We want a six-axis robot arm with a laser welding head in the catalogue. The buyers are integrators who build cells for small and mid-size fabricators; they can't engineer their own head and hose package. Plan on 200 a year. It has to carry 60 kg at the flange on top of the welding head, because people hang seam trackers and wire feeders there, and reach 2,033 mm from the base axis to the wrist centre. The three big axes should do at least 90°/s and the wrist axes 200°/s. It must face every direction, with a hard stop on the base, and hold its pose when the power is cut. At the seam we want ±0.15 mm repeatability.

It stands on a shop floor among fume and spatter. The shoulder should be at least 1 m up so that it works down onto tables, the bolted footprint no more than 1.1 m across, and everything under 1,100 kg for the usual hoist. The tool face is ISO 9409-1-100-6-M8. Supply is 400 V three-phase from a separate cabinet. The laser fibre comes down from the cell's ceiling, ends in a QBH plug, and its light opens at up to 0.1 NA. Cooling water at 4 bar, air and argon come from the floor. The head's protective glass must come out without touching the lenses, and hoses get burnt, so a fitter must be able to reach them.

Aim for a works cost of 45,000 euros without cabinet and laser source. We have sheet metal, welding, grinding, painting, printing, lathes that take 500 mm of length and milling up to gantry size; forges, extruders, die casters, foundries, moulders, gear cutters and the catalogue houses all deliver to us.

The designer's answer:

**What the shoulder has to hold**

The reach sets the links. With the shoulder 350 mm ahead of the base axis, an 850 link, and a forearm of 820 offset by 145, the wrist centre gets to 350 + 850 + √(820² + 145²) = 2,033 mm. The flange is another 170 out.

The worst static case is the arm held straight out. The payload gives 60 × 9.81 × 1.85 m = 1,090 N·m at axis 2. I estimate the arm's and head's own weight at 2,100, so about 3,190 N·m in all. I'd like one reducer for axes 1 and 2, but at 3,136 N·m that one falls just short. A gas or spring balancer would close the gap, but it adds a wearing cylinder, two pivots and cost. I widen the gears instead: discs 27 mm wide instead of 21 and planets 15 instead of 12, for 3,920 N·m behind the same flange. The ratio is 1 + 40 × 73/17 = 172.8, so holding takes 3,190/172.8 = 18.5 N·m from a 28 N·m motor. The drive is rated 3,900 N·m and limited to 7,800 at peak.

Axis 1 carries no weight moment. Its 6,500 N·m peak against roughly 800 kg·m² for the outstretched arm gives 8 rad/s², or 90°/s in 0.2 s. At axis 3 the payload takes 60 × 9.81 × 1.0 = 590 of 1,560 N·m and leaves 970 for forearm, wrist and head, whose own moment about the elbow is still to be summed. All three main reducers are bought two-stage cycloidal units with their own angular-contact bearings, so the castings need just spigot bores, a seal recess and screw circles.

From the shoulder outward the links are aluminium A356. Ductile iron is about 2.6 times as dense; a link arm of about 43 kg would gain some 70 kg at 0.4 m, or 270 N·m, and use up over a third of the margin. The column and base frame don't load axis 2, so they are ductile iron, which is stiffer and cheaper. The link arm is a hollow box, 185 deep with walls mostly 12 mm or thicker, and the harness runs inside it.

At 200 a year, sand casting suits the seven large links and housings. Die-casting tools for links this size would never be paid back within the cost aim, and weldments would need much more fitting and machining to make the closed gear rooms. I leave 3 mm on machined cast faces and draft on the walls.

**Turning past a full circle**

A fixed block and a fixed horn always lose their own width, so the base could not face every direction. I let the column's block push a loose ring round the pedestal. The ring travels 18.1° each way before its rubber buffer meets a cast horn, which gives ±186.5° mechanically and ±185° in the controller. Two cable chains roll round the same pedestal, one for power and data and one for media, inside a sheet-steel drum whose lower shell stands still and whose upper band turns.

A riser puts the shoulder at 310 + 815 = 1,125 mm. It is laser-cut plate and a rolled 10 mm shell, welded; a taller casting would cost more iron and a bigger mould. Its twelve-sided floor plate is 990 over the corners. For tipping I take the loaded arm upright at full peak: 7,800 N·m plus some 5,000 N of side force 1.125 m up, or 13,400 N·m. The worst of twelve M16 anchors on a 910 circle then sees 4 × 13,400/(12 × 0.91) = 4.9 kN.

**Three drives through one forearm**

Wrist motors in the hand would be simplest, but three of 6.5 kg moved 1.1 m forward add 210 N·m at the shoulder and make the hand bulky beside the work. I put them behind the elbow and run three concentric shafts forward. Motors 4 and 5 drive theirs by toothed belts, 40 teeth to 30; motor 6 sits in line on a rigid coupling. In the fork, mitre gears and belts take two drives to the wrist centre.

With their reducers the ratios are 70.7, 76 and 56. The wrist motors give 4.8 N·m each, and I rate the axes at 270, 245 and 210 N·m. The payload at the flange loads axis 5 with 60 × 9.81 × 0.17 = 100 N·m, and the head adds about 40. With the hand bent square, axis 4 sees the same. Axis 6 could hold 60 kg some 350 mm off centre.

The inner shaft is 12 mm. Over its free 725 mm it would whirl at about 2,760 rpm, below the motor's 3,005 at top speed. A bush at mid-span cuts the free length to 360, and I estimate the nested pair above 7,000 rpm. The outer two shafts are longer than our lathes take, so each is turned in two halves from C45 tube, spigoted, welded, and then ground between centres.

Repeatability drives the gear setting. The mitre pairs are shimmed to 0.04 modules of backlash. Axis 6 has two pairs of module 2, so (0.08/20 × 2)/56 × 425 mm = 0.06 mm at the focus.

**Beam, gas and hoses**

The head is a stack of aluminium blocks, piloted or dowelled on the beam. A 120 mm collimator makes the light 2 × 0.1 × 120 = 24 mm wide, well inside the 40 mm bore. A 300 mm lens focuses it roughly 10 mm under the gas comb. Water passes beside the beam in both lens blocks. The protective glass lies in a drawer under them, held by two M4 screws, so the lenses stay shut in. Below it a cross jet blows spatter out of the nozzle, and four copper tubes lay argon over the seam.

The leads for the upper motors run inside the link arm, and in closed conduits past its joints; only the short ends from the junction boxes to the motors lie open. The media hoses could go there too, but a burnt hose would then mean stripping the joints. They climb outside in jointed carriers, in clamps opened by linch pins. The fibre skips the lower axes: it comes from the ceiling to a coupler above the elbow and hangs in a loose bight to the head.

**Building and servicing it**

The riser is anchored first. Column, reducer 1, stop ring and base frame go together on the bench, then onto two locating pins. The six M20 foot bolts go in before the hoist lets go, or the column could tip on a fitter. Then come motor 1, chains and drum, whose shell halves pass over the bolt heads; the connector boxes; the shoulder drive and link arm; the forearm with its drive; shafts, fork and swing body; belts and wrist motors; and last brackets, head and hoses. Eccentric rollers tension the fork belts, and motors 4 and 5 shift ±1.5 mm for theirs. Each axis has a gauge cartridge and a notch for setting zero.

**Against the brief**

- 60 kg on top of the head at 2,033 mm: met by calculation at axis 2, which with the load's centre at the flange holds 82% of its rating. With the centre 150 mm further out that is 84%, and axis 5 needs about 230 of its 245 N·m. That last isn't shown while the head's 40 is a guess, and nor is axis 3: the moments of head, hand and forearm must be summed from their parts' weights. Castings still need a load test.
- Speed: met; the slowest main axis does 102°/s against 90 and the slowest wrist axis 245°/s against 200. At those top speeds the wrist motors run up to 4% over rated speed, and slightly more when axes 4 and 5 move together.
- Every direction, with a hard stop: ±185° is met, but the hard stop is missed, as it isn't good for a hit at speed: at 128°/s the outstretched arm brings ½ × 800 × 2.23² = 2,000 J, some 130 kN over the buffer's full 15 mm. It needs an energy absorber, with the column's block and its screws, the ring and the horns sized for its force; a hit at speed is still to be tested.
- Holding without power: met by calculation; brake 2 holds 45 × 172.8 = 7,780 N·m against 3,190, brake 3 holds 36 × 141 = 5,080 against a rated 1,560, and each wrist brake at least 7 × 56 = 390 against 270 at most.
- ±0.15 mm: to be tested. Only the 0.06 mm from axis 6's mitre gears is worked out; what the reducers, belts and other axes add must follow.
- Shoulder height 1,125 mm against 1,000, and footprint 990 mm against 1,100: met, not counting the hose duct screwed to the floor beside it. With the duct it is some 1,480 mm across; we must ask the buyer whether that counts, and if so the hoses need another way in.
- Mass: about 890 kg by estimate (arm 665, riser 185, head, carriers and brackets 40) against 1,100, met.
- Tool face and 400 V: met, though the head covers the tool face. A plate between the two would push the head further out on axis 5, where a load 150 mm out leaves only some 15 N·m. So extra gear hangs on the disc behind the head, on a milled flat with four M8 threads. With 60 kg centred 150 mm from that flat, axis 5 needs 60 × 9.81 × 0.314 + 40 = 225 of its 245 N·m, on the same guess for the head, and axis 6 60 × 9.81 × 0.25 = 147 of 210; the outer two screws are pulled with some 1.6 kN each.
- QBH and 0.1 NA: met at the head, which takes both, but missed at the coupler above the elbow. It is bought with a QBH socket for the cell's plug, yet in the model the head's fibre fills one of its ends and the interlock's lead the other. The lead must move to the side, and the socket must be fitted in at its real size.
- Water, air and argon from the floor: provided. The water fittings are rated 10 bar; hoses, blocks and cooling are to be tested at 4.
- Glass change, and keeping out fume and spatter: provided for, to be tested.
- Hose access: met on the arm; at the base the drum halves come off first.
- 45,000 euros: not costed; bought parts, castings and our own hours must be added up before release. Sand castings, no balancer, bought reducers and one flat reducer type for axes 5 and 6 serve it.

Some limits stay open. In some poses the carriers, the elbow post or the head meet other links before axes 2 to 5 reach the ends of their ranges: with the link arm leaning back, axis 3 must stay above −30°, or the elbow post meets motor 1. The forearm carrier can't wind through the full ±350° of axes 4 and 6, which have only software limits. We set the controller to bar all these poses and to hold axes 4 and 6 to the turns that carrier and fibre bear; a trial must still find those turns. A torn fibre could let the beam out, so its interlock is wired back along the signals line to the laser's stop circuit, which cuts the beam. The axis 2 buffers stop a slow overrun and are replaced after a fast hit; they and the same buffers on axis 3 must become absorbers too, worked out and tested to stop the loaded arm at full speed. The elbow conduit bends to under two of its diameters, so its life needs the supplier's word. The squeeze of the sealing caps and the press fits of the diamond pin and the inner shaft's gear need a trial. The M6 threads for the forearm's junction box are 9 mm deep for 8 mm of screw, as at 11 the drill point would leave almost no metal. A few short machined edges stay square.

The model that follows has none of the absorbers for axes 1 to 3, and no place on the coupler for the cell's plug. We can't release the arm without them.

design.py (build123d, millimetres) builds the pieces and their assembly, and ends with product, the parts list, where each made piece names the folder of its shop programs. Its other words: bodies: what moves as one, the first standing still; joins: how the copies of a body hold; joints: a tree, each at 0 in the pose drawn; stops: copies that meet at the end of a range; couples: gears, screws, belts and cables; followers: pushed along until they touch; cables: drawn only; order: each copy with the way it comes from, and how far; show: about six seconds of the product at work; stands: false if it is held, hung or bolted down; mounted: what a wall, door or bench holds; beside: lies by the product; pushed: stays until it is moved on; slings: cloth or cord fast to two bodies; yearly: how many are made in a year; spec: the ratings, loads, sizes and flows of such a product; drives: what moves each axis; tools: tool points with their payload; tolerances: datums, sizes and fits that matter, by piece. Part 1 of 6:

FILE: design.py
"""Six-axis arm of 60 kg payload and 2033 mm reach, on a riser, with hose carriers and a laser welding head."""
import functools
import math
from bisect import bisect
from itertools import accumulate
from typing import NamedTuple

from build123d import *


def cos(angle):
    return math.cos(math.radians(angle))


def sin(angle):
    return math.sin(math.radians(angle))


def every(count, first=0):
    return [first + 360 * k / count for k in range(count)]


# ---------------------------------------------------------------- axes and pose
RISER_H = 310
SHOULDER_X, SHOULDER_Z = 350, 815
LINK_L, ELBOW_OFFSET, FOREARM_L, HAND_L = 850, 145, 820, 170
POSE = {"A1": 5, "A2": -129, "A3": 144, "A4": 12, "A5": -15, "A6": -12}
TRAVEL = {"A1": (-185, 185), "A2": (-135, 35), "A3": (-120, 158), "A4": (-350, 350), "A5": (-119, 119), "A6": (-350, 350)}
SPEED = {"A1": 128, "A2": 102, "A3": 128, "A4": 260, "A5": 245, "A6": 322}

# ---------------------------------------------------------------- shop standards
STOCK = 3  # on cast faces that are machined
PLAY, LARGE_PLAY = 0.04, 0.12  # of a spigot in its bore
GRIP, CUP_GRIP, LIGHT_GRIP, RUBBER_GRIP = 0.03, 0.045, 0.01, 0.3  # of a pressed hub, a drawn cup, a ball bearing, a seal
SLIP = 0.02  # of a hub that slides on
CORD, GROOVE_W, GROOVE_H = 2, 2.6, 1.6  # O-rings are squeezed 20 %
LEAD_IN = 0.6
PITCH = {3: 0.5, 4: 0.7, 5: 0.8, 6: 1, 8: 1.25, 10: 1.5, 12: 1.75, 16: 2, 20: 2.5}
PLUG_PITCH, PORT_PITCH = 1.5, 1  # M16x1.5 and M10x1
CLEAR = {3: 3.4, 4: 4.5, 5: 5.5, 6: 6.6, 8: 9, 10: 11, 12: 13.5, 16: 17.5, 20: 22}
HEAD_D = {3: 5.5, 4: 7, 5: 8.5, 6: 10, 8: 13, 10: 16, 12: 18, 16: 24}
SINK_D = {4: 8, 5: 10, 6: 11, 8: 15, 10: 18, 12: 20, 16: 26}
KEY_AF = {3: 2.5, 4: 3, 5: 4, 6: 5, 8: 6, 10: 8, 12: 10, 16: 14}

# ---------------------------------------------------------------- riser and base
FLOOR_R, FLOOR_T, FLOOR_OPENING, ANCHOR_R, FLOOR_TURN = 495, 20, 660, 455, 10
SHELL_R, SHELL_T = 372, 10
TOP_R, TOP_PLATE, TOP_T, TOP_OPENING = 377, 25, 24.5, 360
FOOT_T, FOOT_R, FOOT_WAIST, FOOT_BOLT_R = 32, 335, 282, 305
FOOT_BOLTS = [lobe + side * 8.5 for lobe in every(3) for side in (-1, 1)]
FOOT_PINS, FOOT_PIN_D, FOOT_PIN_L = (0, 240), 16, 40
DIAMOND_LAND, DIAMOND_SHANK = 3, 12  # the second pin stands on a shoulder, and is relieved to give toward the first
PEDESTAL_R, PEDESTAL_TOP_R, PEDESTAL_H, PEDESTAL_WALL, PEDESTAL_ROOF = 190, 149, 375, 24, 40
DRUM_R, BAND_R, DRUM_T, DRUM_Z, LEDGE_Z, BAND_TOP = 263, 277, 2, 38, 285, 493
DRUM_TOP, DRUM_GAP, DRUM_SEAM = 345, 3, 73  # the shell stands on the base, and reaches up inside the band, which turns
DRUM_SCREW_Z, DRUM_TURN, DRUM_ARC = 437, 13, 179.6
LUG_TOP, LUG_SCREW_Z, CHAIN_TRAY_T, DRIVER_T = 63, 48, 4, 5
CHAIN_R, CHAIN_W, CHAIN_H, CHAIN_BEND, CHAIN_PITCH, CHAIN_LINK = 224, 48, 40, 115, 33, 22  # two cable chains roll round the pedestal
CHAINS = {"Motor chain": (1, 204, 305, 207), "Media chain": (-1, 122, 23, 120)}  # sense; angles of the fixed end, and at A1 = 0 of the bend and the moving end
STOP_NECK_R, STOP_RING_R, STOP_RING_Z, STOP_RING_T, STOP_NOSE_R = 136, 152, 364, 25, 200  # the trailing stop of axis 1
NOSE_ANGLE, PUSH_ANGLE, HORN_R, BUFFER_1_D, BUFFER_1_L, BUFFER_1_R = 6, 11.6, 179, 25, 15, 168
STOP_BLOCK_X, STOP_BLOCK_T, STOP_BLOCK_W = 184, 30, 36
DRAIN_R, DRAIN_ANGLE, DRAIN_Z, DRAIN_D, DRAIN_L = 100, -18, 350, 8, 54
PANEL_X, PANEL_T, PANEL_H = -286, 5, 408
HARNESS = {22: (3, -10.5, 6), 18: (-38, 11, 8), 12: (-70, 8, -10)}  # motors 3 to 6, motors 1 and 2, data, by diameter: y at the panel, and place in the chain
MEDIA_LINES = {"signals": 8, "sweeping gas": 10, "air": 8, "water in": 8, "shielding gas": 10, "water out": 8}
MEDIA_R, MEDIA_D, MEDIA_Y, MEDIA_ANGLE = 12, 40, 172, 150  # they pass axis 1 in a ring
MOTOR_SOCKET, MOTOR_CUTOUT, MOTOR_SOCKET_HOLES = (43, 140, 29), (35, 112), (32, 130)  # heavy-duty connector of size 24B
BOX_T, BOX_DEPTH = 2, 118
DATA_BOX, DATA_BOX_AT = (156, 156), (-152, 212)  # width and height; y and z on the panel
POWER_BOX, POWER_BOX_AT = (180, 236), (28, 186)
BOARD_L, BOARD_W, BOARD_T, BOARD_HOLES, STANDOFF_L = 120, 110, 1.6, (110, 100), 10
DUCT_SIZE, DUCT_AT = (300, 210, 200), (-840, 70)

# ---------------------------------------------------------------- column
DISH_R, DISH_Z, SKIRT_Z = 325, 497, 425
SEAT_1_Z, SEAT_2_Y, MOTOR_GAP = 470, -65, 140  # the reducers' seats, and from there to the motor's flange
RING_R, WELL_W = 182, 216
MOTOR_WALL = 35  # between a motor and its gear room; the motor's threads end blind in it
COLLAR = [(505, -225, 235, -205, 205, 2.2, 0), (545, -192, 215, -167, 167, 2.6, 0), (600, -170, 205, -148, 148, 3.2, 0), (680, -135, 195, -143, 143, 3.5, 0),
          (740, -90, 178, -140, 140, 3.5, 0), (780, -45, 150, -136, 136, 3.5, 0), (803, 5, 108, -114, 114, 3.5, 0)]
NECK = [(508, 60, 290, -150, 160, 2.3, 0), (550, 60, 305, -108, 120, 3, 0), (600, 60, 345, -76, 90, 4, 0), (655, 60, 400, -58, 70, 5, 0), (720, 60, 420, -56, 68, 5, 0),
        (820, 85, 400, -56, 68, 5, 0), (900, 160, 380, -54, 66, 4, 0), (960, 260, 370, -48, 58, 4, 0)]
NECK_ROOM = [(535, 120, 275, -85, 95, 3, 0), (600, 115, 322, -56, 70, 4, 0), (655, 110, 375, -43, 55, 4, 0), (720, 110, 380, -42, 54, 4, 0), (800, 115, 360, -42, 54, 4, 0)]
SHELF_Z, SHELF_W, SHELF_Y, SHELF_T = 712, 210, (-492, -147), 6
JUNCTION_X, JUNCTION_Z = -265, 530
DISH_CLAMP_Y, DISH_CLAMP_Z = -272, 525
BUFFER_D, BUFFER_L, BUFFER_R, BUFFER_Y = 40, 36, 202, -122
GUSSET_Y, GUSSET_Z, GUSSET_DRAFT = -66, -214, 1.2  # under the shoulder ring
LUG_ANGLE, OVERRUN = 12, 1.5  # half the width of the link arm's stop lugs; travel past the software limit

# ---------------------------------------------------------------- link arm
HUB_R, WAIST_R, ELBOW_R = 160, 92, 128
LINK_IN, LINK_PARTING, LINK_OUT, LINK_DRAFT, LINK_WALL = -150, -166, -335, 8, 12
LINK_SEAT, LINK_FLOOR, ELBOW_RIM = -160, -200, -258
RECESS_2_R, RECESS_3_R, WINDOW_Y, WINDOW_D = 127, 106, -268, 60
LINK_ROOM_X = (118, 720)
PAD_X, PAD_W, PAD_Y, PLATE_T = (205, 672), 68, -341, 6
ROD_D, ROD_X, ROD_RISE, SLIDER_X = 20, (262, 602), 30, 457
LINK_CLAMPS_X, LINK_CLAMPS_Z = (343, 537), 178

# ---------------------------------------------------------------- forearm
ARM_HALF, ARM_WALL, ARM_REAR, ARM_FRONT = 90, 12, -157, 416
FOREARM = [(x, z0, 234, -ARM_HALF, ARM_HALF, n, 0) for x, z0, n in ((-150, -72, 5), (-70, -112, 5), (20, -132, 5), (110, -120, 5), (213, -62, 4.5), (290, 14, 3.2), (335, 48, 2.3), (375, 54, 2), (419, 55, 2))]
SEAT_3_Y, MOTOR_3_Y, BOSS_3_R = -81, 92, 152
PLATE_OUTLINE = [(-102, -80), (0, -86), (152, -56), (152, 74), (90, 234), (0, 238), (-96, 234)]
MOTOR_X, MOTOR_6_X, MOTOR_4_Y, MOTOR_5_Y = -185, -235, 88, -38
WEB_X, ENTRY_AT, EXIT_AT = -126, (268, 81), (205, 90)
DECK_Z, DECK_T, DECK_PADS, DECK_HALF, DECK_CHEEK_T = 240, 6, (-85, 20), 100, 4
DECK_WINDOWS = ((-66, 0, 42), (145, 262, 70))  # from, to and half the width
PILLAR_D, PILLAR_L, PILLARS = 14, 66, [(x, y) for x in (-150, -112) for y in (-50, 10)]
TRAY_T, TRAY_BEND_X, TRAY_ANGLE = 6, -92, 35
POST_D, POST_WALL, POST_L, POST_LEAN, POST_AT = 28, 3, 214, 8, (-203, -40)

# ---------------------------------------------------------------- wrist
WRIST_R, HOUSING_L, CASE_4_L, OUTPUT_4_L = 90, 42, 50, 58
FORK_REAR, FORK_R, FORK_HALF, FORK_GAP, FORK_BRIDGE, FORK_FLOOR = -308, 72, 105, 69, -135, 78
CHEEK_REAR, CHEEK_CORNER, COVER_T, CAP_X, CAP_D = -297, 40, 9, -65, 47
GEAR_CAP_T, GEAR_MOUTH_D = 10, 104
GEAR_ROOM_D, GEAR_ROOM_X, CROSS_5_X, CROSS_6_X = 110, -288, -245, -185
SWING_HALF, SEAT_5_Y, SEAT_6_X, NOSE_R = 64, 48, 115, 75
SWING_SHOULDER, SWING_SHOULDER_X = 45, 78
BUFFER_5_D, BUFFER_5_L, BUFFER_5_X = 26, 20, 66  # and where they meet the swing body's shoulders
MITRE_TEETH, MITRE_FRONT, MITRE_BACK, FLAT = 20, 19, 36, 1  # from the apex; depth of the flats on shafts
MITRE_BACKLASH, SHIM_T = 0.04, 0.5  # of a pair, in modules; it is set with shims, which are picked at assembly
BELT_PITCH, BELT_W, PULLEY_W, PULLEY_HUB, SMALL_TEETH, LARGE_TEETH, MOTOR_BELT_C = 5, 15, 20, 8, 30, 40, 162.3
PULLEY_Y, BEARINGS_Y, INPUT_BEARING_X = 84, (41, 67), 47  # along the wrist's shafts
BEARING_D, BEARING_W, BEARING_SHOULDER = 35, 11, 31  # ball bearing 6202
CARTRIDGE_D, PILOT_5_L, MITRE_SCREW_Z = 44, 4, 32  # trunnion and centring bush; a mitre gear passes their bore
RETAINER_D, RETAINER_BORE, RETAINER_T, THRUST_T, BACKING_T = 63, 30, 2, 4, 5  # what takes the mitre gears' thrust
ROLLER_D, ROLLER_THROW, ROLLER_GRIP, ROLLER_AT = 24, 4.5, 19, (40, 32.6)  # half a turn of the roller takes up 1.2 of belt
BELT_SHIFT, SHIFT_SCREW, HUB_SCREW_L = 1.5, 6, 6  # motors 4 and 5 shift either way on thin screws, to take up their belts
BELT_WINDOW_D, PULLEY_NOSE = 22, 8
OUTER_TUBE, MIDDLE_TUBE, STEADY_L = (45, 31), (28, 15), 20  # diameter and bore of the drive shafts of axes 4 and 5; a bush steadies that of axis 6
SHAFT_JOINT_X, SHAFT_SPIGOT_L, SHAFT_GROOVE = 160, 30, 2
FLANGE_PCD, FLANGE_D, FLANGE_BORE, FLANGE_L = 100, 125, 63, 37  # ISO 9409-1-100-6-M8
FLANGE_COLLAR_D, FLANGE_COLLAR = 138, (3, 18)
CAP_SEAT_L, FLANGE_RELIEF_D = 8, 60  # inside the flange

# ---------------------------------------------------------------- mastering: on each axis a gauge cartridge feels for a notch in the other link
MASTER = {"A1": 0, "A2": -90, "A3": 90, "A4": 0, "A5": 0, "A6": 0}
GAUGE_GAP, GAUGE_PIN_D, NOTCH_D = 14, 4, 3  # from a cartridge's seat to the notch
GAUGE_2_R, GAUGE_2_ANGLE, GAUGE_3_R, GAUGE_4_R = 174, -16, 160, 82
GAUGE_EAR_T, NOTCH_PIN_D, NOTCH_SHANK, NOTCH_Y = 10, 14, (8, 12), -148

# ---------------------------------------------------------------- head and carriers
DISC_R, DISC_L, DISC_FLAT, SPACER_R, SPACER_L = 105, 39, 97, 82.5, 49
BACK_T, BACK_W, BACK_Z = 17, 140, (-186, 85)
HEAD_DEPTH, HEAD_W, HEAD_CORNER = 80, 90, 3
HEAD_TOP, FOCUS_TOP, DRAWER_TOP, JET_TOP, NOZZLE_TOP, NOZZLE_L = 175, -90, -188, -214, -250, 93
BEAM_D, LENS_D, LENS_T, LENS_SEAT, LENS_DEPTH, GLASS_T = 40, 50, 4, 50.2, 38, 2
COLLIMATOR_F, FOCUS_F, SILICA_INDEX, LENS_DOME_D = 120, 300, 1.45, 43  # the fibre ends in the collimator's focus; the beam's lies just under the comb's end
HEAD_PILOT, NOZZLE_PILOT_D, TIE_GRIP, JET_SINK = 3, 44, 40, 10  # every joint of the head is centred on the beam
TONGUE_W, TONGUE_T, DRAWER_FRONT_T, DRAWER_PLAY = 56, 12, 3, 0.2  # of the cover glass's drawer
COLLAR_Z, COLLAR_T, NOZZLE_D = -280, 16, 50
COMB_AT, COMB_LEAN, COMB_T, COMB_END = (53, -314), 30, 22, -416
COMB_TUBES, TUBE_D, TUBE_WALL, TUBE_SEAT = (-26, -13, 0, 13), 12, 1.5, -4
HEAD_POST_H, HEAD_POST_T, LEVER_L, LEVER_T, LEVER_TURN = 150, 20, 165, 6, 124
SLIM, WIDE, CONDUIT_D, CARRIER_PITCH, PLASTIC_WALL = 65, 75, 50, 37, 1.5
ARM_LEADS, ARM_LEAD_D, ARM_LEAD_R, BRAKE_LEAD_D = 5, 10, 9, 6  # in the conduits, torsion leads for motors 3 to 6 and the data lie loose round that of brake 3
ELBOW_LOOP = [(35, -272, -19), (19, -285, 18), (20, -300, 49), (32, -315, 74), (84, -341, 105), (154, -335, 107), (205, -289, 100), (250, -201, 86)]  # the conduit's middle, in the forearm's frame
GLAND_NOSE = 26
PROTECTOR_D, PROTECTOR_W, PROTECTORS = 86, 16, {"Forearm carrier": range(24, 42)}  # wear rings, on the links that can rub on the wrist
HOSE_COUPLING_L, COUPLER_AT = 44, (-204, -2, 82)  # the laser's fibre comes down from the cell's ceiling to this coupler


class Motor(NamedTuple):
    side: float
    length: float
    spigot: float
    circle: float
    screw: int
    flange: float
    shaft: float
    shaft_l: float
    key: float
    rotor: float
    play: float = PLAY


class Reducer(NamedTuple):
    scale: float
    flange_d: float
    flange_t: float
    length: float
    case_r: float
    small: int
    small_r: float
    large: int
    large_r: float
    rated: float
    disc: float = 21  # width of the cycloid discs and of the planets, before scaling
    planet: float = 12


MAIN_MOTOR = Motor(170, 240, 130, 200, 12, 16, 32, 58, 10, 96)  # axes 1 and 3
SHOULDER_MOTOR = MAIN_MOTOR._replace(side=190, spigot=180, circle=215, rotor=110, play=LARGE_PLAY)  # axis 2, on a flange IEC 60072 FF215
WRIST_MOTOR = Motor(120, 170, 80, 130, 8, 12, 19, 36, 6, 62)
BIG = Reducer(1, 325, 22, 95, 152.5, 10, 114, 16, 86, 3136)  # axis 1
HEAVY = BIG._replace(rated=3920, disc=27, planet=15)  # axis 2 carries the arm with no counterbalance; its wider gears reach back into the column
MID = Reducer(5 / 6, 272, 18, 79, 127, 8, 95, 12, 72, 1568)  # axis 3
SPIGOT_D, SPIGOT_L, OUTPUT_D = 285, 30, 255  # of reducers 1 and 2; the third is scaled
PINS, PIN_CIRCLE_R, PIN_R, ECCENTRIC, CRANK_R, MODULE = 40, 120, 5, 2, 67.5, 1.5
STAGE = {"A1": (20, 70), "A2": (17, 73), "A3": (20, 70)}  # teeth of pinion and planets
RATIO_4, RATIO_56 = 53, 56
WRIST_SPIGOT, WRIST_CASE_R, WRIST_OUTPUT_D, WRIST_OUTPUT_R, WRIST_OUTPUT_L = 110, 61.5, 96, 40, 18
OUTPUT_4_D, OUTPUT_4_R, SPIGOT_4, CASE_4_R = 130, 46, 120, 78
OUTPUT_4_ANGLES = [side * a for side in (-1, 1) for a in (45, 67.5, 90, 112.5, 135)]

# ---------------------------------------------------------------- frames
X, Y, Z = Vector(1, 0, 0), Vector(0, 1, 0), Vector(0, 0, 1)
UP = (Align.CENTER, Align.CENTER, Align.MIN)
DOWN = (Align.CENTER, Align.CENTER, Align.MAX)
FLIP = Rot(180, 0, 0)


def spot(at, way, x=None):
    """A place whose z points along way."""
    return Plane(origin=at, z_dir=way, x_dir=x or (Y if abs(Vector(way).X) > 0.99 else X)).location


def up(z):
    return Pos(0, 0, z)


def ring(place, r, angles):
    return [place * Pos(r * cos(a), r * sin(a)) for a in angles]


def grid(place, xs, ys):
    return [place * Pos(x, y) for x in xs for y in ys]


def point(place, *at):
    return (place * Pos(*at)).position


def way_of(place, way=Z):
    return point(place, *way) - place.position


COLUMN = up(RISER_H)
BASE = COLUMN * Rot(0, 0, -POSE["A1"])
LINK = COLUMN * Pos(SHOULDER_X, 0, SHOULDER_Z) * Rot(0, POSE["A2"], 0)
ARM = LINK * Pos(LINK_L, 0, 0) * Rot(0, POSE["A3"], 0)
FORK = ARM * Pos(FOREARM_L, 0, ELBOW_OFFSET) * Rot(POSE["A4"], 0, 0)
HAND = FORK * Rot(0, POSE["A5"], 0)
TOOL = HAND * Pos(HAND_L, 0, 0) * Rot(POSE["A6"], 0, 0)


# ---------------------------------------------------------------- features
class Cut(NamedTuple):
    """A machined feature that goes down from its place: drill, ream, tap, bore, seat (a bore that fits), deep seat (one with a cast lead-in), neck (a ring groove) or pocket."""
    kind: str
    place: Location
    size: object  # a diameter; of a pocket, length, width and corner radius
    depth: float
    cored: float = 0  # the diameter that is already open; of a neck, the one that is left
    above: float = 0  # metal that may stand above the place, and is cleared too
    pitch: float = 0


def drilled(places, d, depth):
    return [Cut("drill", p, d, depth) for p in places]


def reamed(places, d, depth):
    return [Cut("ream", p, d, depth) for p in places]


def tapped(places, m, depth, pitch=None):
    return [Cut("tap", p, m, depth, pitch=pitch or PITCH[m]) for p in places]


def bored(place, d, depth, cored=0):
    return [Cut("bore", place, d, depth, cored)]


def seat(place, d, depth, cored=0):
    return [Cut("seat", place, d, depth, cored)]


def notch(place):
    """A gauge cartridge's pin drops into its cone."""
    return reamed([place], NOTCH_D, 4)


def sealed_seat(place, d, depth, cored):
    """A seat with room for an O-ring at its mouth."""
    return bored(place, d + 2 * GROOVE_W, GROOVE_H, cored) + seat(place * up(-GROOVE_H), d, depth - GROOVE_H, cored)


def faced(places, d, cored=0, above=STOCK + 1):
    return [Cut("bore", p, d, 0, cored, above) for p in places]


def pocket(place, length, width, r, depth=0, above=STOCK + 1):
    return [Cut("pocket", place, (length, width, r), depth, 0, above)]


def pin_slot(place, d, depth):
    """Clocks a piece on a dowel, and gives along x."""
    return pocket(place, d + 2, d + SLIP, d / 2 - 0.1, depth, 0)


def sunk(places, m, grip, sink):
    """Counterbored holes; the places are under the screws' heads."""
    return [Cut("bore", p * up(sink), SINK_D[m], sink, CLEAR[m]) for p in places] + drilled([p * up(sink) for p in places], CLEAR[m], sink + grip + 1)


def machine(cuts):
    tools = []
    for kind, place, size, depth, cored, above, pitch in cuts:
        if kind == "pocket":
            outline = Face.make_rect(*size[:2])
            tools.append(place * up(-depth) * Solid.extrude(outline.fillet_2d(size[2], outline.vertices()), Z * (depth + above)))
            continue
        if kind == "neck":
            tools.append(place * sleeve(cored, size, -depth, above))
            continue
        r = size / 2
        wall = [(r + LEAD_IN, 0), (r, -LEAD_IN)] if kind in ("seat", "ream") else [(r, above)]
        floor = [(r - pitch / 2, -depth), (r - pitch / 2, -depth - 2 * pitch)] if kind == "tap" else []
        corners = [(0, above), *wall, (r, -depth), *floor]
        tools.append(place * spun([*corners, (0, corners[-1][1])]))
    add(tools, mode=Mode.SUBTRACT)


def outline_of(corners, plane=Plane.XY):
    """A face through corners (u, v) or (u, v, radius)."""
    face = Face(Wire.make_polygon([c[:2] for c in corners]))
    for corner in corners:
        if len(corner) > 2:
            face = face.fillet_2d(corner[2], [face.vertices().sort_by_distance(corner[:2])[0]])
    return plane * (face if face.normal_at().Z > 0 else -face)


def spun(corners):
    """The body that the section (r, z) sweeps about z."""
    return Solid.revolve(outline_of(corners, Plane.XZ), 360, Axis.Z)


def sleeve(bore, d, z0, z1):
    return spun([(bore / 2, z0), (d / 2, z0), (d / 2, z1), (bore / 2, z1)])


def stepped(start, *steps, inside=False):
    """The turned line (r, z) through steps (diameter, where it ends), with a lead-in at both ends."""
    line, edge = [], LEAD_IN if inside else -LEAD_IN
    for d, end in steps:
        line, start = line + [(d / 2, start), (d / 2, end)], end
    (r0, z0), (r1, z1) = line[0], line[-1]
    return [(r0 + edge, z0), (r0, z0 + LEAD_IN), *line[1:-1], (r1, z1 - LEAD_IN), (r1 + edge, z1)]


def turned(outside, inside=None):
    with BuildSketch(Plane.XZ) as section:
        add(outline_of(outside + (inside[::-1] if inside else [(0, outside[-1][1]), (0, outside[0][1])])))
    revolve(section.sketch, Axis.Z)


def flat_on(d, z0, z1):
    """The flat on a shaft's end, which drives a hub; it looks along x."""
    return pocket(spot((d / 2 - FLAT, 0, (z0 + z1) / 2), X), d + 12, z1 - z0, 4.5, above=FLAT + 0.5)


def drafted(face, ahead, behind, angle=2):
    """A cast block that tapers both ways from the parting, in which its outline lies."""
    for reach in (ahead, -behind):
        if reach:
            extrude(face, reach, taper=angle)


def polar(r, angle):
    return r * cos(angle), r * sin(angle)


def sector(r0, r1, start, end):
    arcs = [Edge.make_three_point_arc(*(polar(r, a) for a in (start, (start + end) / 2, end))) for r in (r0, r1)]
    face = Face(Wire([*arcs, *(Edge.make_line(polar(r0, a), polar(r1, a)) for a in (start, end))]))
    return face if face.normal_at().Z > 0 else -face


def tapered_oval(r0, r1, length):
    """Two circles on the x axis and their tangents."""
    lean = math.degrees(math.asin((r0 - r1) / length))
    a, b = (r0 * sin(lean), r0 * cos(lean)), (length + r1 * sin(lean), r1 * cos(lean))
    c, d = (b[0], -b[1]), (a[0], -a[1])
    return Face(Wire([Edge.make_line(d, c), Edge.make_three_point_arc(c, (length + r1, 0), b), Edge.make_line(b, a), Edge.make_three_point_arc(a, (-r0, 0), d)]))


def flange(place, width, t, *legs):
    """Bends on the edge of a sheet: place is the middle of the edge, on the underside, with x outward. Each leg is (angle, straight length)."""
    r = bend_radius(t)
    for angle, length in legs:
        edge = place * up(t / 2) * Face.make_rect(width, t, Plane.YZ)
        centre = up(r + t if angle > 0 else -r)
        revolve(edge, Axis(point(place * centre, 0, 0, 0), way_of(place, -Y if angle > 0 else Y)), abs(angle))
        place = place * centre * Rot(0, -angle, 0) * centre.inverse()
        extrude(place * up(t / 2) * Face.make_rect(width, t, Plane.YZ), length, dir=way_of(place, X))
        place = place * Pos(length, 0, 0)


def bend_radius(t):
    return 1.25 * t


def setback(t):
    """From the outside of a square bend to where the sheet is flat again."""
    return bend_radius(t) + t


def involute(module, teeth, backlash=0.15):
    """One tooth, as (radius, angle from its middle)."""
    r = module * teeth / 2
    roll = lambda at: (lambda a: math.tan(a) - a)(math.acos(min(r * cos(20) / at, 1)))
    flank = [(at, math.degrees((math.pi * module / 2 - backlash) / (2 * r) + roll(r) - roll(at))) for at in (r - 1.25 * module, r - 0.5 * module, r, r + 0.5 * module, r + module)]
    return [(at, -a) for at, a in flank] + flank[::-1]


def gear_outline(module, teeth):
    return outline_of([(r * cos(a + turn), r * sin(a + turn)) for turn in every(teeth) for r, a in involute(module, teeth)])


def section(x, y0, y1, z0, z1, n, mid, slope):
    """The outline across x of a flowing body. n: 2 an ellipse, 6 nearly square. Both halves lean in from the parting by slope."""
    y, half, edges = (y0 + y1) / 2, (y1 - y0) / 2, []
    for high in (z1 - mid, z0 - mid):
        lean = min(slope * abs(high), 0.6 * half)
        turns = [k * math.pi / 400 for k in range(401)]
        rise = [abs(math.sin(t)) ** (2 / n) if 0 < k < 400 else 0 for k, t in enumerate(turns)]
        fine = [Vector(x, y + (half - lean * r) * math.copysign(abs(math.cos(t)) ** (2 / n), math.cos(t)), mid + high * r) for t, r in zip(turns, rise)]
        run = [0, *accumulate((b - a).length for a, b in zip(fine, fine[1:]))]
        spots = [(bisect(run, s := run[-1] * k / 12) - 1, s) for k in range(1, 12)]
        points = [fine[0], *(fine[i] + (fine[i + 1] - fine[i]) * ((s - run[i]) / (run[i + 1] - run[i])) for i, s in spots), fine[-1]]
        ways = [Vector(0, -lean, way * high).normalized() * (run[-1] / 12) for way in (1, -1)]
        edges.append(Edge.make_spline(points, ways, parameters=list(range(13)), scale=False))
    return Wire(edges)


def even(rows, count):
    """Rows at even steps, on curves that pass through the given ones and never overshoot them."""
    steps = [math.hypot(b[0] - a[0], max(abs(v - u) for u, v in zip(a[1:5], b[1:5]))) for a, b in zip(rows, rows[1:])]
    rates = [[(v - u) / h for u, v in zip(a, b)] for a, b, h in zip(rows, rows[1:], steps)]
    slopes = [rates[0], *([2 * p * q / (p + q) if p * q > 0 else 0 for p, q in zip(a, b)] for a, b in zip(rates, rates[1:])), rates[-1]]
    out = []
    for i in range(count):
        s, k = i * sum(steps) / (count - 1), 0
        while k < len(steps) - 1 and s > steps[k]:
            s, k = s - steps[k], k + 1
        t, h = s / steps[k], steps[k]
        out.append([(1 + 2 * t) * (1 - t) ** 2 * a + t * (1 - t) ** 2 * h * p + t * t * (3 - 2 * t) * b + t * t * (t - 1) * h * q for a, b, p, q in zip(rows[k], rows[k + 1], slopes[k], slopes[k + 1])])
    return out


def flowing(rows, plane, draft=1.5, count=20):
    """A smooth body along the plane's x through rows (x, y0, y1, z0, z1, n, parting)."""
    rows = even(rows, count)
    near = [(rows[max(k - 1, 0)], rows[min(k + 1, len(rows) - 1)]) for k in range(len(rows))]
    steep = [min(math.hypot(1, max(abs(b[1] - a[1]), abs(b[2] - a[2])) / (b[0] - a[0])), 4) for a, b in near]
    return Solid.make_loft([plane * section(*r, math.tan(math.radians(draft)) * s) for r, s in zip(rows, steep)])


def route(*marks):
    """A hose's centre line through points, and through places where it runs straight along their x; (place, from, to) says how far."""
    edges, loose, heading = [], [], None
    for mark in marks:
        if isinstance(mark, Vector) or not isinstance(mark[0], Location):
            loose.append(Vector(mark))
            continue
        a, b, way = point(mark[0], mark[1], 0, 0), point(mark[0], mark[2], 0, 0), way_of(mark[0], X)
        if loose:
            run = [0, *accumulate((q - p).length for p, q in zip(loose, [*loose[1:], a]))]
            edges.append(Edge.make_spline([*loose, a], [heading, way], parameters=run, scale=False))
        edges.append(Edge.make_line(a, b))
        loose, heading = [b], way
    return Wire(edges)


def stations(path, pitch, margin=0):
    """Places at even steps along a path, z along it, that twist as little as they can."""
    count, side, out = round((path.length - 2 * margin) / pitch), -Y, []
    for k in range(count + 1):
        at = (margin + (path.length - 2 * margin) * k / count) / path.length
        way = path.tangent_at(at)
        side = side - way * side.dot(way)
        side = side.normalized() if side.length > 0.1 else Z
        out.append(spot(path.position_at(at), way, side))
    return out


def buffer_place(axis, angle, facing):
    """The seat of a buffer whose tip lies at that angle round a level axis and looks along (1) or against (-1) rising angles."""
    return axis * Rot(0, -angle, 0) * spot((BUFFER_R, BUFFER_Y, -facing * BUFFER_L), Z * facing)


# ================================================================ riser
ANCHORS = ring(up(FLOOR_T), ANCHOR_R, every(12, FLOOR_TURN))
FLOOR_CUTS = tapped(ring(up(FLOOR_T), ANCHOR_R, every(3, FLOOR_TURN - 75)), 16, FLOOR_T + 5)  # the threads take levelling screws
TOP_CUTS = (tapped(ring(up(TOP_T), FOOT_BOLT_R, FOOT_BOLTS), 20, TOP_T + 6)
            + [cut for place, d in zip(ring(up(TOP_T), FOOT_BOLT_R, FOOT_PINS), (FOOT_PIN_D, DIAMOND_SHANK)) for cut in reamed([place], d, TOP_T + 1)])
SHELL_H, SHELL_ARC = RISER_H - TOP_T - FLOOR_T, 359.8


def make_floor_plate():
    with BuildPart() as plate:
        with BuildSketch():
            RegularPolygon(FLOOR_R, 12, rotation=FLOOR_TURN)
            Circle(FLOOR_OPENING / 2, mode=Mode.SUBTRACT)
        extrude(amount=FLOOR_T)
        machine(drilled(ANCHORS, 18, FLOOR_T) + FLOOR_CUTS)
    return plate.part


def rolled(r, t, height, arc):
    with BuildSketch(Plane.XZ) as wall:
        with Locations((r - t / 2, height / 2)):
            Rectangle(t, height)
    revolve(wall.sketch, Axis.Z, arc)


def make_riser_shell():
    with BuildPart() as shell:
        rolled(SHELL_R, SHELL_T, SHELL_H, SHELL_ARC)
    return shell.part


def make_riser_top():
    with BuildPart() as plate:
        with BuildSketch():
            Circle(TOP_R)
            Circle(TOP_OPENING / 2, mode=Mode.SUBTRACT)
        extrude(amount=TOP_T)
        machine(TOP_CUTS)
    return plate.part


# ================================================================ base
def small_screws(place, size):
    """On a main reducer's output: three rows of six."""
    return ring(place, size.small_r, [row + 13 * (k - 2.5) for row in every(3, 60) for k in range(6)])


def large_screws(place, size):
    return ring(place, size.large_r, [row + side * 10 for row in every(3, 60) for side in (-1, 1)])


def output_cuts(face, size, grip, pilot):
    """What a main reducer's output is screwed to."""
    return seat(face * up(pilot), OUTPUT_D * size.scale, pilot) + drilled(small_screws(face, size), CLEAR[size.small], grip + 1) + drilled(large_screws(face, size), CLEAR[size.large], grip + 1)


def case_cuts(face, size):
    """What a main reducer's case is screwed to."""
    spigot = SPIGOT_D * size.scale
    return (faced([face], size.flange_d + 8, spigot - 2 * STOCK, 20) + sealed_seat(face, spigot, SPIGOT_L * size.scale + 1, spigot - 2 * STOCK)
            + tapped(ring(face, size.case_r, every(24)), size.small, 2 * size.small + 3))


def motor_screws(place, motor):
    return ring(place, motor.circle / 2, every(4, 45))


def motor_cuts(face, motor, opening=sealed_seat, shift=0):
    return (pocket(face, motor.side + 10, motor.side + 10, 11) + opening(face, motor.spigot + 2 * shift, 8, motor.spigot - 2 * STOCK)
            + tapped(motor_screws(face, motor), SHIFT_SCREW if shift else motor.screw, 2 * motor.screw))


def clamp_screws(place, d):
    return grid(place, [0], (-d / 2 - 8, d / 2 + 8))


def clamp_axis(place, d):
    return place * up(d / 2 + 10)


PANEL_SCREWS = grid(up(FOOT_T), [PANEL_X - 30], (-100, 100))
EARTH_SCREW, FOOT_CLAMP = Pos(-268, -135, FOOT_T), Pos(-274, MEDIA_Y, FOOT_T)
LUGS = every(6, DRUM_SEAM + 30)
LUG_SCREWS = [Rot(0, 0, a) * spot((DRUM_R - DRUM_T, 0, LUG_SCREW_Z), X) for a in LUGS]
CHAIN_TRAY_ARC = (CHAINS["Motor chain"][1] - 5, CHAINS["Media chain"][1] + 365)
CHAIN_TRAY_SCREWS = ring(up(LUG_TOP), DRUM_R - 10, [a + 2.5 for a in LUGS if not CHAIN_TRAY_ARC[1] - 360 < a < CHAIN_TRAY_ARC[0]])
TRAIL = TRAVEL["A1"][1] + OVERRUN + PUSH_ANGLE - 180  # how far the stop ring is dragged each way
DRAIN, DRAIN_PORT = Pos(*polar(DRAIN_R, DRAIN_ANGLE), PEDESTAL_H), Rot(0, 0, DRAIN_ANGLE) * spot((PEDESTAL_TOP_R, 0, DRAIN_Z), X)
NOTCH_1 = Pos(HORN_R + 2, 0, STOP_RING_Z + 2)
BASE_CUTS = (faced([FLIP], 2 * FOOT_R + 90, 2 * (PEDESTAL_R - PEDESTAL_WALL) - 10) + faced([up(PEDESTAL_H + 10)], 2 * HORN_R + 24, OUTPUT_D - 2 * STOCK - 4)
             + output_cuts(up(PEDESTAL_H), BIG, PEDESTAL_ROOF, 10) + [Cut("neck", up(PEDESTAL_H + 10), 2 * STOP_RING_R + 7, PEDESTAL_H + 10 - STOP_RING_Z, 2 * STOP_NECK_R)]
             + pocket(NOTCH_1 * Pos(12, 0) * Rot(0, 0, 90), 64, 24, 11, above=23) + pocket(NOTCH_1 * Pos(6.5, 0, 4), 16, 9.2, 4.5, above=19)
             + bored(DRAIN, DRAIN_D + 7, GROOVE_H) + drilled([DRAIN], DRAIN_D, PEDESTAL_H - DRAIN_Z + 6)
             + pocket(Rot(0, 0, DRAIN_ANGLE) * Pos(PEDESTAL_TOP_R + 12, 0, DRAIN_Z - 10) * Rot(0, 0, 90), 44, 24, 11, above=49)
             + drilled(ring(FLIP, FOOT_BOLT_R, FOOT_BOLTS), CLEAR[20], FOOT_T + 1) + reamed(ring(FLIP, FOOT_BOLT_R, [-a for a in FOOT_PINS]), FOOT_PIN_D, FOOT_T + 1)
             + tapped([p * up(-FOOT_T) * FLIP for p in [*PANEL_SCREWS, EARTH_SCREW]], 8, FOOT_T + 3) + tapped([p * up(-FOOT_T) * FLIP for p in clamp_screws(FOOT_CLAMP, SLIM)], 6, FOOT_T + 3))
BASE_JIG_CUTS = tapped(LUG_SCREWS, 6, 13) + tapped(CHAIN_TRAY_SCREWS, 4, 10) + tapped([DRAIN_PORT], 10, 10, PORT_PITCH) + drilled([DRAIN_PORT], DRAIN_D, DRAIN_L)


@functools.cache
def base_casting():
    top = PEDESTAL_H + 10 + STOCK
    with BuildPart() as base:
        with BuildSketch(Plane.XY.offset(-STOCK)) as foot:
            with BuildLine():
                for lobe in every(3):
                    ThreePointArc(polar(FOOT_R, lobe - 17), polar(FOOT_R, lobe), polar(FOOT_R, lobe + 17))
                    ThreePointArc(polar(FOOT_R, lobe + 17), polar(FOOT_WAIST, lobe + 60), polar(FOOT_R, lobe + 103))
            make_face()
            fillet(foot.vertices(), 40)
        extrude(amount=FOOT_T + STOCK, taper=3)
        extrude(up(-STOCK) * outline_of([(-336, -150, 20), (-200, -160), (-200, 228), (-294, 228, 12), (-336, 130, 20)]), FOOT_T + STOCK, taper=3)  # carries the connector panel and a clamp
        add(spun([(0, FOOT_T), (PEDESTAL_R + 10, FOOT_T), (PEDESTAL_R, FOOT_T + 10), (PEDESTAL_TOP_R + 2, PEDESTAL_H - 56), (PEDESTAL_TOP_R, top), (OUTPUT_D / 2 - STOCK, top),
                  (OUTPUT_D / 2 - STOCK - 2, PEDESTAL_H + STOCK), (0, PEDESTAL_H + STOCK)]))
        for side in (-1, 1):  # the horns that the stop ring's buffers meet
            corners = [(STOP_NECK_R, BUFFER_1_L + 0.4), (HORN_R - 1, BUFFER_1_L + 0.4, 2), (*polar(HORN_R, 11), 30), (*polar(HORN_R, 17), 6), polar(STOP_NECK_R, 19)]
            extrude(up(top) * Rot(0, 0, 180 + side * (TRAIL + NOSE_ANGLE)) * outline_of([(x, side * y, *r) for x, y, *r in corners]), FOOT_T - top, taper=-1.2)
        extrude(up(top) * outline_of([(STOP_NECK_R, -12), (NOTCH_1.position.X + STOCK, -12, 4), (NOTCH_1.position.X + STOCK, 12, 4), (STOP_NECK_R, 12)]), FOOT_T - top, taper=-1.2)  # the notch's rib
        for angle in LUGS:  # for the drum's shell and the chain tray
            extrude(up(LUG_TOP) * sector(CHAIN_R - 20, DRUM_R - DRUM_T - 0.5, angle - 3, angle + 5), FOOT_T - LUG_TOP, taper=-1.1)
    return base.part


def base_room():
    inside, roof = PEDESTAL_R - PEDESTAL_WALL + 6, PEDESTAL_H - PEDESTAL_ROOF
    return spun([(0, -50), (inside - 4, -50), (inside, -STOCK), (BIG.small_r + 13, roof, 4), (0, roof)])


def make_base_frame():
    with BuildPart() as base:
        add(base_casting())
        add(base_room(), mode=Mode.SUBTRACT)
        machine(BASE_CUTS + BASE_JIG_CUTS)
    return base.part


BUFFERS_1 = [Rot(0, 0, side * NOSE_ANGLE) * spot((BUFFER_1_R, 0, STOP_RING_T / 2), Y * side) for side in (-1, 1)]
STOP_RING_CUTS = tapped(BUFFERS_1, 6, 12)


def make_stop_ring():
    """The column's stop block drags it by its nose, until a buffer on the nose meets a horn: so axis 1 turns more than once round."""
    push = [point(Rot(0, 0, PUSH_ANGLE), x, -STOP_BLOCK_W / 2) for x in (STOP_BLOCK_X - 1, STOP_NOSE_R)]
    half = [polar(STOP_RING_R - 8, NOSE_ANGLE), polar(push[0].length, NOSE_ANGLE), (push[1].X, push[1].Y, 2)]
    with BuildPart() as stop:
        with BuildSketch() as outline:
            Circle(STOP_RING_R)
            add(outline_of(half + [(x, -y, *r) for x, y, *r in half[::-1]]))
            fillet([v for v in outline.vertices() if 0 < v.X < STOP_RING_R], 2)
            Circle(STOP_NECK_R + 0.3, mode=Mode.SUBTRACT)
        extrude(amount=STOP_RING_T)
        machine(STOP_RING_CUTS)
    return stop.part


CHAIN_Z = LUG_TOP + CHAIN_TRAY_T + CHAIN_H / 2
SADDLE_SCREWS = grid(Pos(), [0], (-CHAIN_W / 2 - 4, CHAIN_W / 2 + 4))


def chain_foot(name, moving):
    """Where a chain's end lies on the tray, or under its driver; x points out of the chain."""
    sense, fixed, _, driven = CHAINS[name]
    return Rot(0, 0, driven if moving else fixed) * Pos(CHAIN_R, 0, CHAIN_Z + (2 * CHAIN_BEND + CHAIN_H) * moving - CHAIN_H / 2) * Rot(0, 0, -90 * sense)


CHAIN_TRAY_CUTS = tapped([up(-LUG_TOP) * chain_foot(name, False) * p for name in CHAINS for p in SADDLE_SCREWS], 4, CHAIN_TRAY_T + 2)


def make_chain_tray():
    with BuildPart() as plate:
        extrude(sector(PEDESTAL_R + 2, DRUM_R - DRUM_T - 1, *CHAIN_TRAY_ARC), CHAIN_TRAY_T)
        machine(drilled([p * up(CHAIN_TRAY_T - LUG_TOP) for p in CHAIN_TRAY_SCREWS], CLEAR[4], CHAIN_TRAY_T) + CHAIN_TRAY_CUTS)
    return plate.part


DRIVER_H = DISH_Z - CHAIN_Z - 2 * CHAIN_BEND - CHAIN_H / 2
DRIVER_SCREWS = [p * FLIP for p in grid(up(DRIVER_H), (-24, -48), [0])]
DRIVER_CUTS = tapped([p * up(DRIVER_T) for p in SADDLE_SCREWS], 4, DRIVER_T + 2)


def make_chain_driver():
    with BuildPart() as driver:
        with BuildSketch():
            RectangleRounded(CHAIN_LINK + 2, CHAIN_W + 16, 3)
        extrude(amount=DRIVER_T)
        flange(Pos(CHAIN_LINK / 2 + 1, 0), 36, DRIVER_T, (90, DRIVER_H - 2 * setback(DRIVER_T)), (90, 72))
        machine(drilled([p * up(DRIVER_T) for p in DRIVER_SCREWS], CLEAR[8], DRIVER_T) + DRIVER_CUTS)
    return driver.part


def on_shell(angle, z, r=DRUM_R):
    """On a half of the shell, from its seam."""
    return Rot(0, 0, angle) * spot((r, 0, z - DRUM_Z), X)


def shell_angle(y):
    return 180 - DRUM_SEAM - math.degrees(math.asin(y / DRUM_R))


STRAP_T, STRAP_H, STRAP_ARC = 3, 20, 10  # joins the shell's halves at the top
SHELL_HOLES = [(a - DRUM_SEAM, LUG_SCREW_Z, 7) for a in LUGS[:3]]
SHELL_PORTS = [(shell_angle(y - {22: 2, 18: 4.5, 12: 0}[d]), CHAIN_Z + v, d + 12) for d, (y, _, v) in HARNESS.items()] + [(shell_angle(MEDIA_Y), CHAIN_Z - 5, MEDIA_D + 20)]
SHELL_CUTS = tapped([on_shell(a, DRUM_TOP - STRAP_H / 2) for a in (STRAP_ARC / 4, 180 - STRAP_ARC / 4)], 4, DRUM_T + 2)
STRAP_HOLES = [(a * STRAP_ARC / 4, STRAP_H / 2, 5) for a in (1, 3)]


def half_shell(holes):
    with BuildPart() as shell:
        rolled(DRUM_R, DRUM_T, DRUM_TOP - DRUM_Z, DRUM_ARC)
        machine([cut for angle, z, d in holes for cut in drilled([on_shell(angle, z, DRUM_R + 1)], d, 8)] + SHELL_CUTS)
    return shell.part


def make_drum_shell():
    return half_shell(SHELL_HOLES)


def make_rear_drum_shell():
    return half_shell(SHELL_HOLES + SHELL_PORTS)


def make_seam_strap():
    with BuildPart() as strap:
        rolled(DRUM_R + STRAP_T, STRAP_T, STRAP_H, STRAP_ARC)
        machine([cut for angle, z, d in STRAP_HOLES for cut in drilled([on_shell(angle, DRUM_Z + z, DRUM_R + STRAP_T + 1)], d, 6)])
    return strap.part


def make_drum_ledge():
    with BuildPart() as ledge:
        rolled(BAND_R, BAND_R - DRUM_R - DRUM_GAP, DRUM_T, DRUM_ARC)
    return ledge.part


BAND_Z, BAND_HOLES, BAND_HOLE_D = LEDGE_Z + DRUM_T, (45, 135), 7


def make_drum_band():
    with BuildPart() as band:
        rolled(BAND_R, DRUM_T, BAND_TOP - BAND_Z, DRUM_ARC)
        machine(drilled([Rot(0, 0, a) * spot((BAND_R + 1, 0, DRUM_SCREW_Z - BAND_Z), X) for a in BAND_HOLES], BAND_HOLE_D, 5))
    return band.part


PANEL = spot((PANEL_X, 0, 0), -X, -Y)  # its x runs along -y, its y upward
DATA_FACE, POWER_FACE = (Pos(-y, z, PANEL_T) for y, z in (DATA_BOX_AT, POWER_BOX_AT))


def box_screws(place, size):
    return grid(place, (-size[0] / 2 + 45, size[0] / 2 - 45), (-size[1] / 2 + 56, size[1] / 2 - 56))


def lid_screws(place, size):
    return grid(place, (-size[0] / 2 + 16, size[0] / 2 - 16), (-size[1] / 2 + 13, size[1] / 2 - 13))

PANEL_PORTS = {d: Pos(-y, CHAIN_Z + v, PANEL_T) for d, (y, _, v) in HARNESS.items()}
GLAND_D = {22: 32, 18: 25, 12: 25}  # by the cable's diameter
TAB_SCREWS = grid(up(PANEL_T), [36], (350, 380))
PANEL_CUTS = tapped(box_screws(DATA_FACE, DATA_BOX) + box_screws(POWER_FACE, POWER_BOX) + TAB_SCREWS, 5, PANEL_T + 2)


def make_connector_panel():
    low, high = FOOT_T + setback(PANEL_T), PANEL_H - setback(PANEL_T)
    with BuildPart() as panel:
        extrude(outline_of([(-118, low), (118, low), (118, 90, 10), (226, 130, 10), (226, 294, 10), (50, 310, 10), (50, high), (-50, high), (-50, 310, 10), (-118, 310, 10)]), PANEL_T)
        flange(Pos(0, low) * Rot(0, 0, -90), 236, PANEL_T, (90, 38))
        flange(Pos(0, high) * Rot(0, 0, 90), 100, PANEL_T, (90, 90))  # a tab to which the cell's lines can be tied
        ways = [cut for d, port in PANEL_PORTS.items() for cut in drilled([port], GLAND_D[d] + 9 if d > 12 else 16, PANEL_T)]  # for the power box's glands and the data cable
        machine(drilled([PANEL.inverse() * p * up(PANEL_T) for p in PANEL_SCREWS], 10, PANEL_T) + ways + PANEL_CUTS)
    return panel.part


def tray(size, depth, t, lip):
    """A folded box, open upward; two walls end in lips."""
    w, h, back = *size, setback(t)
    Box(w - 2 * back, h - 2 * back, t, align=UP)
    for turn in (0, 180):
        flange(Rot(0, 0, turn) * Pos(w / 2 - back, 0), h - 2 * back, t, (90, depth - back))
        flange(Rot(0, 0, turn + 90) * Pos(h / 2 - back, 0), w - 2 * back, t, (90, depth - 2 * back), (90, lip))
    machine(drilled(box_screws(up(t), size), CLEAR[5], t) + drilled(lid_screws(up(depth), size), CLINCH_D, t))


def box_port(size, x, z):
    """On the outside of a box's lower wall."""
    return spot((x, -size[1] / 2, z), -Y)


STANDOFFS = grid(Pos(), (-BOARD_HOLES[0] / 2, BOARD_HOLES[0] / 2), (-BOARD_HOLES[1] / 2, BOARD_HOLES[1] / 2))
RESOLVER_PLUGS = [(x, y) for x in (-34, 0, 34) for y in (22, 42)]
DATA_PORTS = [Pos(-20, -36, BOX_DEPTH + BOX_T), box_port(DATA_BOX, -40, 80)]  # the socket for the cabinet, in the lid; then the gland of the harness
POWER_SOCKET = Pos(-32, -16, BOX_DEPTH + BOX_T)
POWER_SOCKET_SCREWS = grid(Pos(), *((-pitch / 2, pitch / 2) for pitch in MOTOR_SOCKET_HOLES))
POWER_PORTS = {d: POWER_FACE.inverse() * PANEL_PORTS[d] * FLIP for d in (22, 18)}  # in the back wall
PORT_D, CLINCH_D, VENT_D = 25, 5.4, 12
DATA_VENT = spot((DATA_BOX[0] / 2, 58, 22), X)
WALL_SCREWS = {"Data": [spot((DATA_BOX[0] / 2, -64, z), X) for z in (16, 30)], "Power": [spot((POWER_BOX[0] / 2, 88, z), X) for z in (16, 38)]}  # they hold cable ties inside
EARTH_STUD = Pos(-60, 20)  # in the power box and in its lid


def make_data_box():
    with BuildPart() as box:
        tray(DATA_BOX, BOX_DEPTH, BOX_T, 16)
        machine(drilled(DATA_PORTS[1:], PORT_D, BOX_T) + drilled([p * up(BOX_T) for p in STANDOFFS], 4.2, BOX_T) + drilled([DATA_VENT], VENT_D, BOX_T) + drilled(WALL_SCREWS["Data"], CLEAR[4], BOX_T))
    return box.part


def make_power_box():
    with BuildPart() as box:
        tray(POWER_BOX, BOX_DEPTH, BOX_T, 16)
        machine([cut for d, port in POWER_PORTS.items() for cut in drilled([port], GLAND_D[d], BOX_T)] + drilled([EARTH_STUD * up(BOX_T)], 4, BOX_T) + drilled(WALL_SCREWS["Power"], CLEAR[4], BOX_T))
    return box.part


def lid(size, cuts):
    with BuildPart() as cover:
        with BuildSketch():
            RectangleRounded(*size, 4)
        extrude(amount=BOX_T)
        machine(drilled(lid_screws(up(BOX_T), size), 5, BOX_T) + cuts)
    return cover.part


def make_data_lid():
    return lid(DATA_BOX, drilled([DATA_PORTS[0] * up(-BOX_DEPTH)], PORT_D, BOX_T))


def make_power_lid():
    socket = POWER_SOCKET * up(-BOX_DEPTH)
    return lid(POWER_BOX, pocket(socket, *MOTOR_CUTOUT, 3, BOX_T) + drilled([socket * p for p in POWER_SOCKET_SCREWS], CLEAR[4], BOX_T) + drilled([EARTH_STUD * up(BOX_T)], 4, BOX_T))


def make_resolver_board():
    with BuildPart() as board:
        Box(BOARD_L, BOARD_W, BOARD_T, align=UP)
        machine(drilled([p * up(BOARD_T) for p in STANDOFFS], 3.2, BOARD_T))
    return board.part


# ================================================================ column
UPRIGHT = Plane(origin=(0, 0, 0), x_dir=Z, z_dir=Y)
SHOULDER = Pos(SHOULDER_X, 0, SHOULDER_Z)
SEAT_1 = up(SEAT_1_Z) * Rot(0, 0, -POSE["A1"]) * FLIP
SEAT_2 = SHOULDER * spot((0, SEAT_2_Y, 0), -Y) * Rot(0, 0, -POSE["A2"] % (360 / PINS))
MOTOR_1 = up(SEAT_1_Z + MOTOR_GAP) * Rot(0, 0, 90)
MOTOR_2 = SHOULDER * spot((0, SEAT_2_Y + MOTOR_GAP, 0), Y, -X)
BUFFERS_2 = [buffer_place(SHOULDER, -TRAVEL["A2"][1] - LUG_ANGLE - OVERRUN, 1), buffer_place(SHOULDER, -TRAVEL["A2"][0] + LUG_ANGLE + OVERRUN, -1)]
DRUM_SCREWS = [Rot(0, 0, a) * spot((BAND_R - DRUM_T, 0, DRUM_SCREW_Z), X) for a in every(4, DRUM_TURN)]
SHELF_PAD = spot((10, SHELF_Y[1], SHELF_Z - 50), -Y)
JUNCTION = Pos(JUNCTION_X, 0, JUNCTION_Z)
HARNESS_HOLES, HARNESS_HOLE_D = dict(zip(HARNESS, grid(Pos(), [32], (34, 0, -34)))), 28
MEDIA_HOLE = Rot(0, 0, MEDIA_ANGLE) * Pos(CHAIN_R + 9, 0, DISH_Z)
STOP_BLOCK = spot((STOP_BLOCK_X, 0, DISH_Z + 2), X)  # its y runs upward
STOP_BLOCK_SEAT = spot((0, 0, STOP_BLOCK_T / 2), -Y)
STOP_BLOCK_SCREWS, STOP_BLOCK_PINS = (grid(STOP_BLOCK_SEAT, (-x, x), [0]) for x in (52, 20))
DISH_CLAMP = Pos(0, DISH_CLAMP_Y, DISH_CLAMP_Z)
COLUMN_PLUGS = grid(MOTOR_2, [0], (-145, 145)) + [spot((0, 153, 560), Y)]
NOTCH_2 = Rot(0, -GAUGE_2_ANGLE, 0) * spot((GAUGE_2_R, -80, 0), -Y)  # the seat of the notch pin
RING_THREAD, COLUMN_GATE = SHOULDER * Rot(0, -31, 0) * spot((173, SEAT_2_Y - STOCK, 0), -Y), SHOULDER * spot((194, -35, -12), X)
COLUMN_CUTS = (case_cuts(SEAT_1, BIG) + case_cuts(SEAT_2, HEAVY) + motor_cuts(MOTOR_1, MAIN_MOTOR) + motor_cuts(MOTOR_2, SHOULDER_MOTOR)
               + faced(BUFFERS_2, BUFFER_D + 4, above=8) + tapped(BUFFERS_2, 8, 18)
               + pocket(SHELF_PAD, 190, 80, 11) + tapped(grid(SHELF_PAD, (-45, 45), [0]), 8, 16) + pocket(JUNCTION * Pos(-4, 0), 114, 146, 11) + pocket(DISH_CLAMP, 56, 100, 11, above=7)
               + drilled([JUNCTION * p * up(-40) * FLIP for p in HARNESS_HOLES.values()], HARNESS_HOLE_D, 41) + tapped([p * up(DISH_Z - JUNCTION_Z) * FLIP for p in grid(JUNCTION, [-38], (-50, 50))], 6, 40)
               + tapped([p * up(DISH_Z - DISH_CLAMP_Z) * FLIP for p in clamp_screws(DISH_CLAMP, CONDUIT_D)], 6, 37)
               + faced(COLUMN_PLUGS, 26, above=16) + tapped(COLUMN_PLUGS, 16, MOTOR_WALL + 5, PLUG_PITCH) + pocket(COLUMN_GATE, 130, 120, 11)
               + faced([SHOULDER * NOTCH_2], 24) + reamed([SHOULDER * NOTCH_2], NOTCH_SHANK[0], NOTCH_SHANK[1] + 1) + tapped([RING_THREAD], 5, 10)
               + drilled([MEDIA_HOLE * up(-2) * FLIP], MEDIA_D, 32) + tapped([chain_foot(name, True) * p for name in CHAINS for p in DRIVER_SCREWS], 8, 14)
               + pocket(STOP_BLOCK * STOP_BLOCK_SEAT, 160, STOP_BLOCK_T + 4, 11) + tapped([STOP_BLOCK * p for p in STOP_BLOCK_SCREWS], 16, 23) + reamed([STOP_BLOCK * p for p in STOP_BLOCK_PINS], 12, 16))
GUSSET_SCREW = SHOULDER * Pos(22, 0, GUSSET_Z) * Rot(-GUSSET_DRAFT, 0, 0) * Pos(0, GUSSET_Y + 14) * FLIP
SKIRT_CUTS = tapped(DRUM_SCREWS, 6, 19) + tapped([GUSSET_SCREW], 10, 14) + tapped([SHOULDER * spot((18, GUSSET_Y, GUSSET_Z + 12), -Y)], 5, 6)


def stop_ear(place, inward, outward, thick):
    """The outline, at the parting, of the block behind a buffer's seat."""
    corners = [point(place, u, 0, v) for u, v in ((-inward, 7), (outward, 7), (outward, -thick), (-inward, -thick - 15))]
    return outline_of([(p.X, p.Z, 9) for p in corners], Plane.XZ)


@functools.cache
def column_outside():
    skirt = BAND_R - DRUM_T
    with BuildPart() as column:
        add(flowing(COLLAR, UPRIGHT))
        add(flowing(NECK, UPRIGHT))
        add(SEAT_2 * spun([(0, -4), (170, -4), (176, 150), (0, 150)]), mode=Mode.SUBTRACT)  # room for reducer 2
        add(spun([(0, SEAT_1_Z - STOCK), (172, SEAT_1_Z - STOCK), (176, DISH_Z, 6), (skirt - 18, DISH_Z, 6), (skirt - 16, SKIRT_Z), (skirt, SKIRT_Z), (skirt, DISH_Z),
                  (DISH_R, DISH_Z), (DISH_R, DISH_Z + 8, 4), (150, DISH_Z + 34), (0, DISH_Z + 34)]))  # dish and skirt
        add(SEAT_2 * spun([(0, STOCK), (RING_R - 2, STOCK, 8), (RING_R, SEAT_2_Y), (RING_R - 3, -MOTOR_GAP - STOCK, 16), (0, -MOTOR_GAP - STOCK)]))  # shoulder ring
        for place in BUFFERS_2:
            drafted(stop_ear(place, 34, 24, 26), 144, 12, 1.2)
        drafted(SHOULDER * outline_of([(150, -62, 4), (184, -62, 6), (197, -34, 14), (197, 12, 14), (167, 56, 3), (162, 0)], Plane.XZ), 80 + STOCK, 12, 1.1)  # carries the notch pin
        drafted(SHOULDER * outline_of([(-40, GUSSET_Z, 4), (64, GUSSET_Z, 14), (92, -150, 4), (-40, -170, 4)], Plane.XZ), -GUSSET_Y, 12, GUSSET_DRAFT)
        extrude(SHELF_PAD * up(-30) * outline_of([(-72, -26, 14), (72, -26, 14), (72, 26, 14), (-72, 26, 14)]), 30 + STOCK, taper=5)
        for x, half, top, y, reach in ((JUNCTION_X + 8, 58, JUNCTION_Z + STOCK, 0, (65, 65)), (0, 20, DISH_CLAMP_Z + 2 * STOCK, -150, (165, 0))):  # level pads on the dish
            drafted(outline_of([(x - half, DISH_Z + 1), (x + half, DISH_Z + 1), (x + half, top), (x - half, top)], Plane.XZ.offset(-y)), *reach, 1.1)
    return column.part
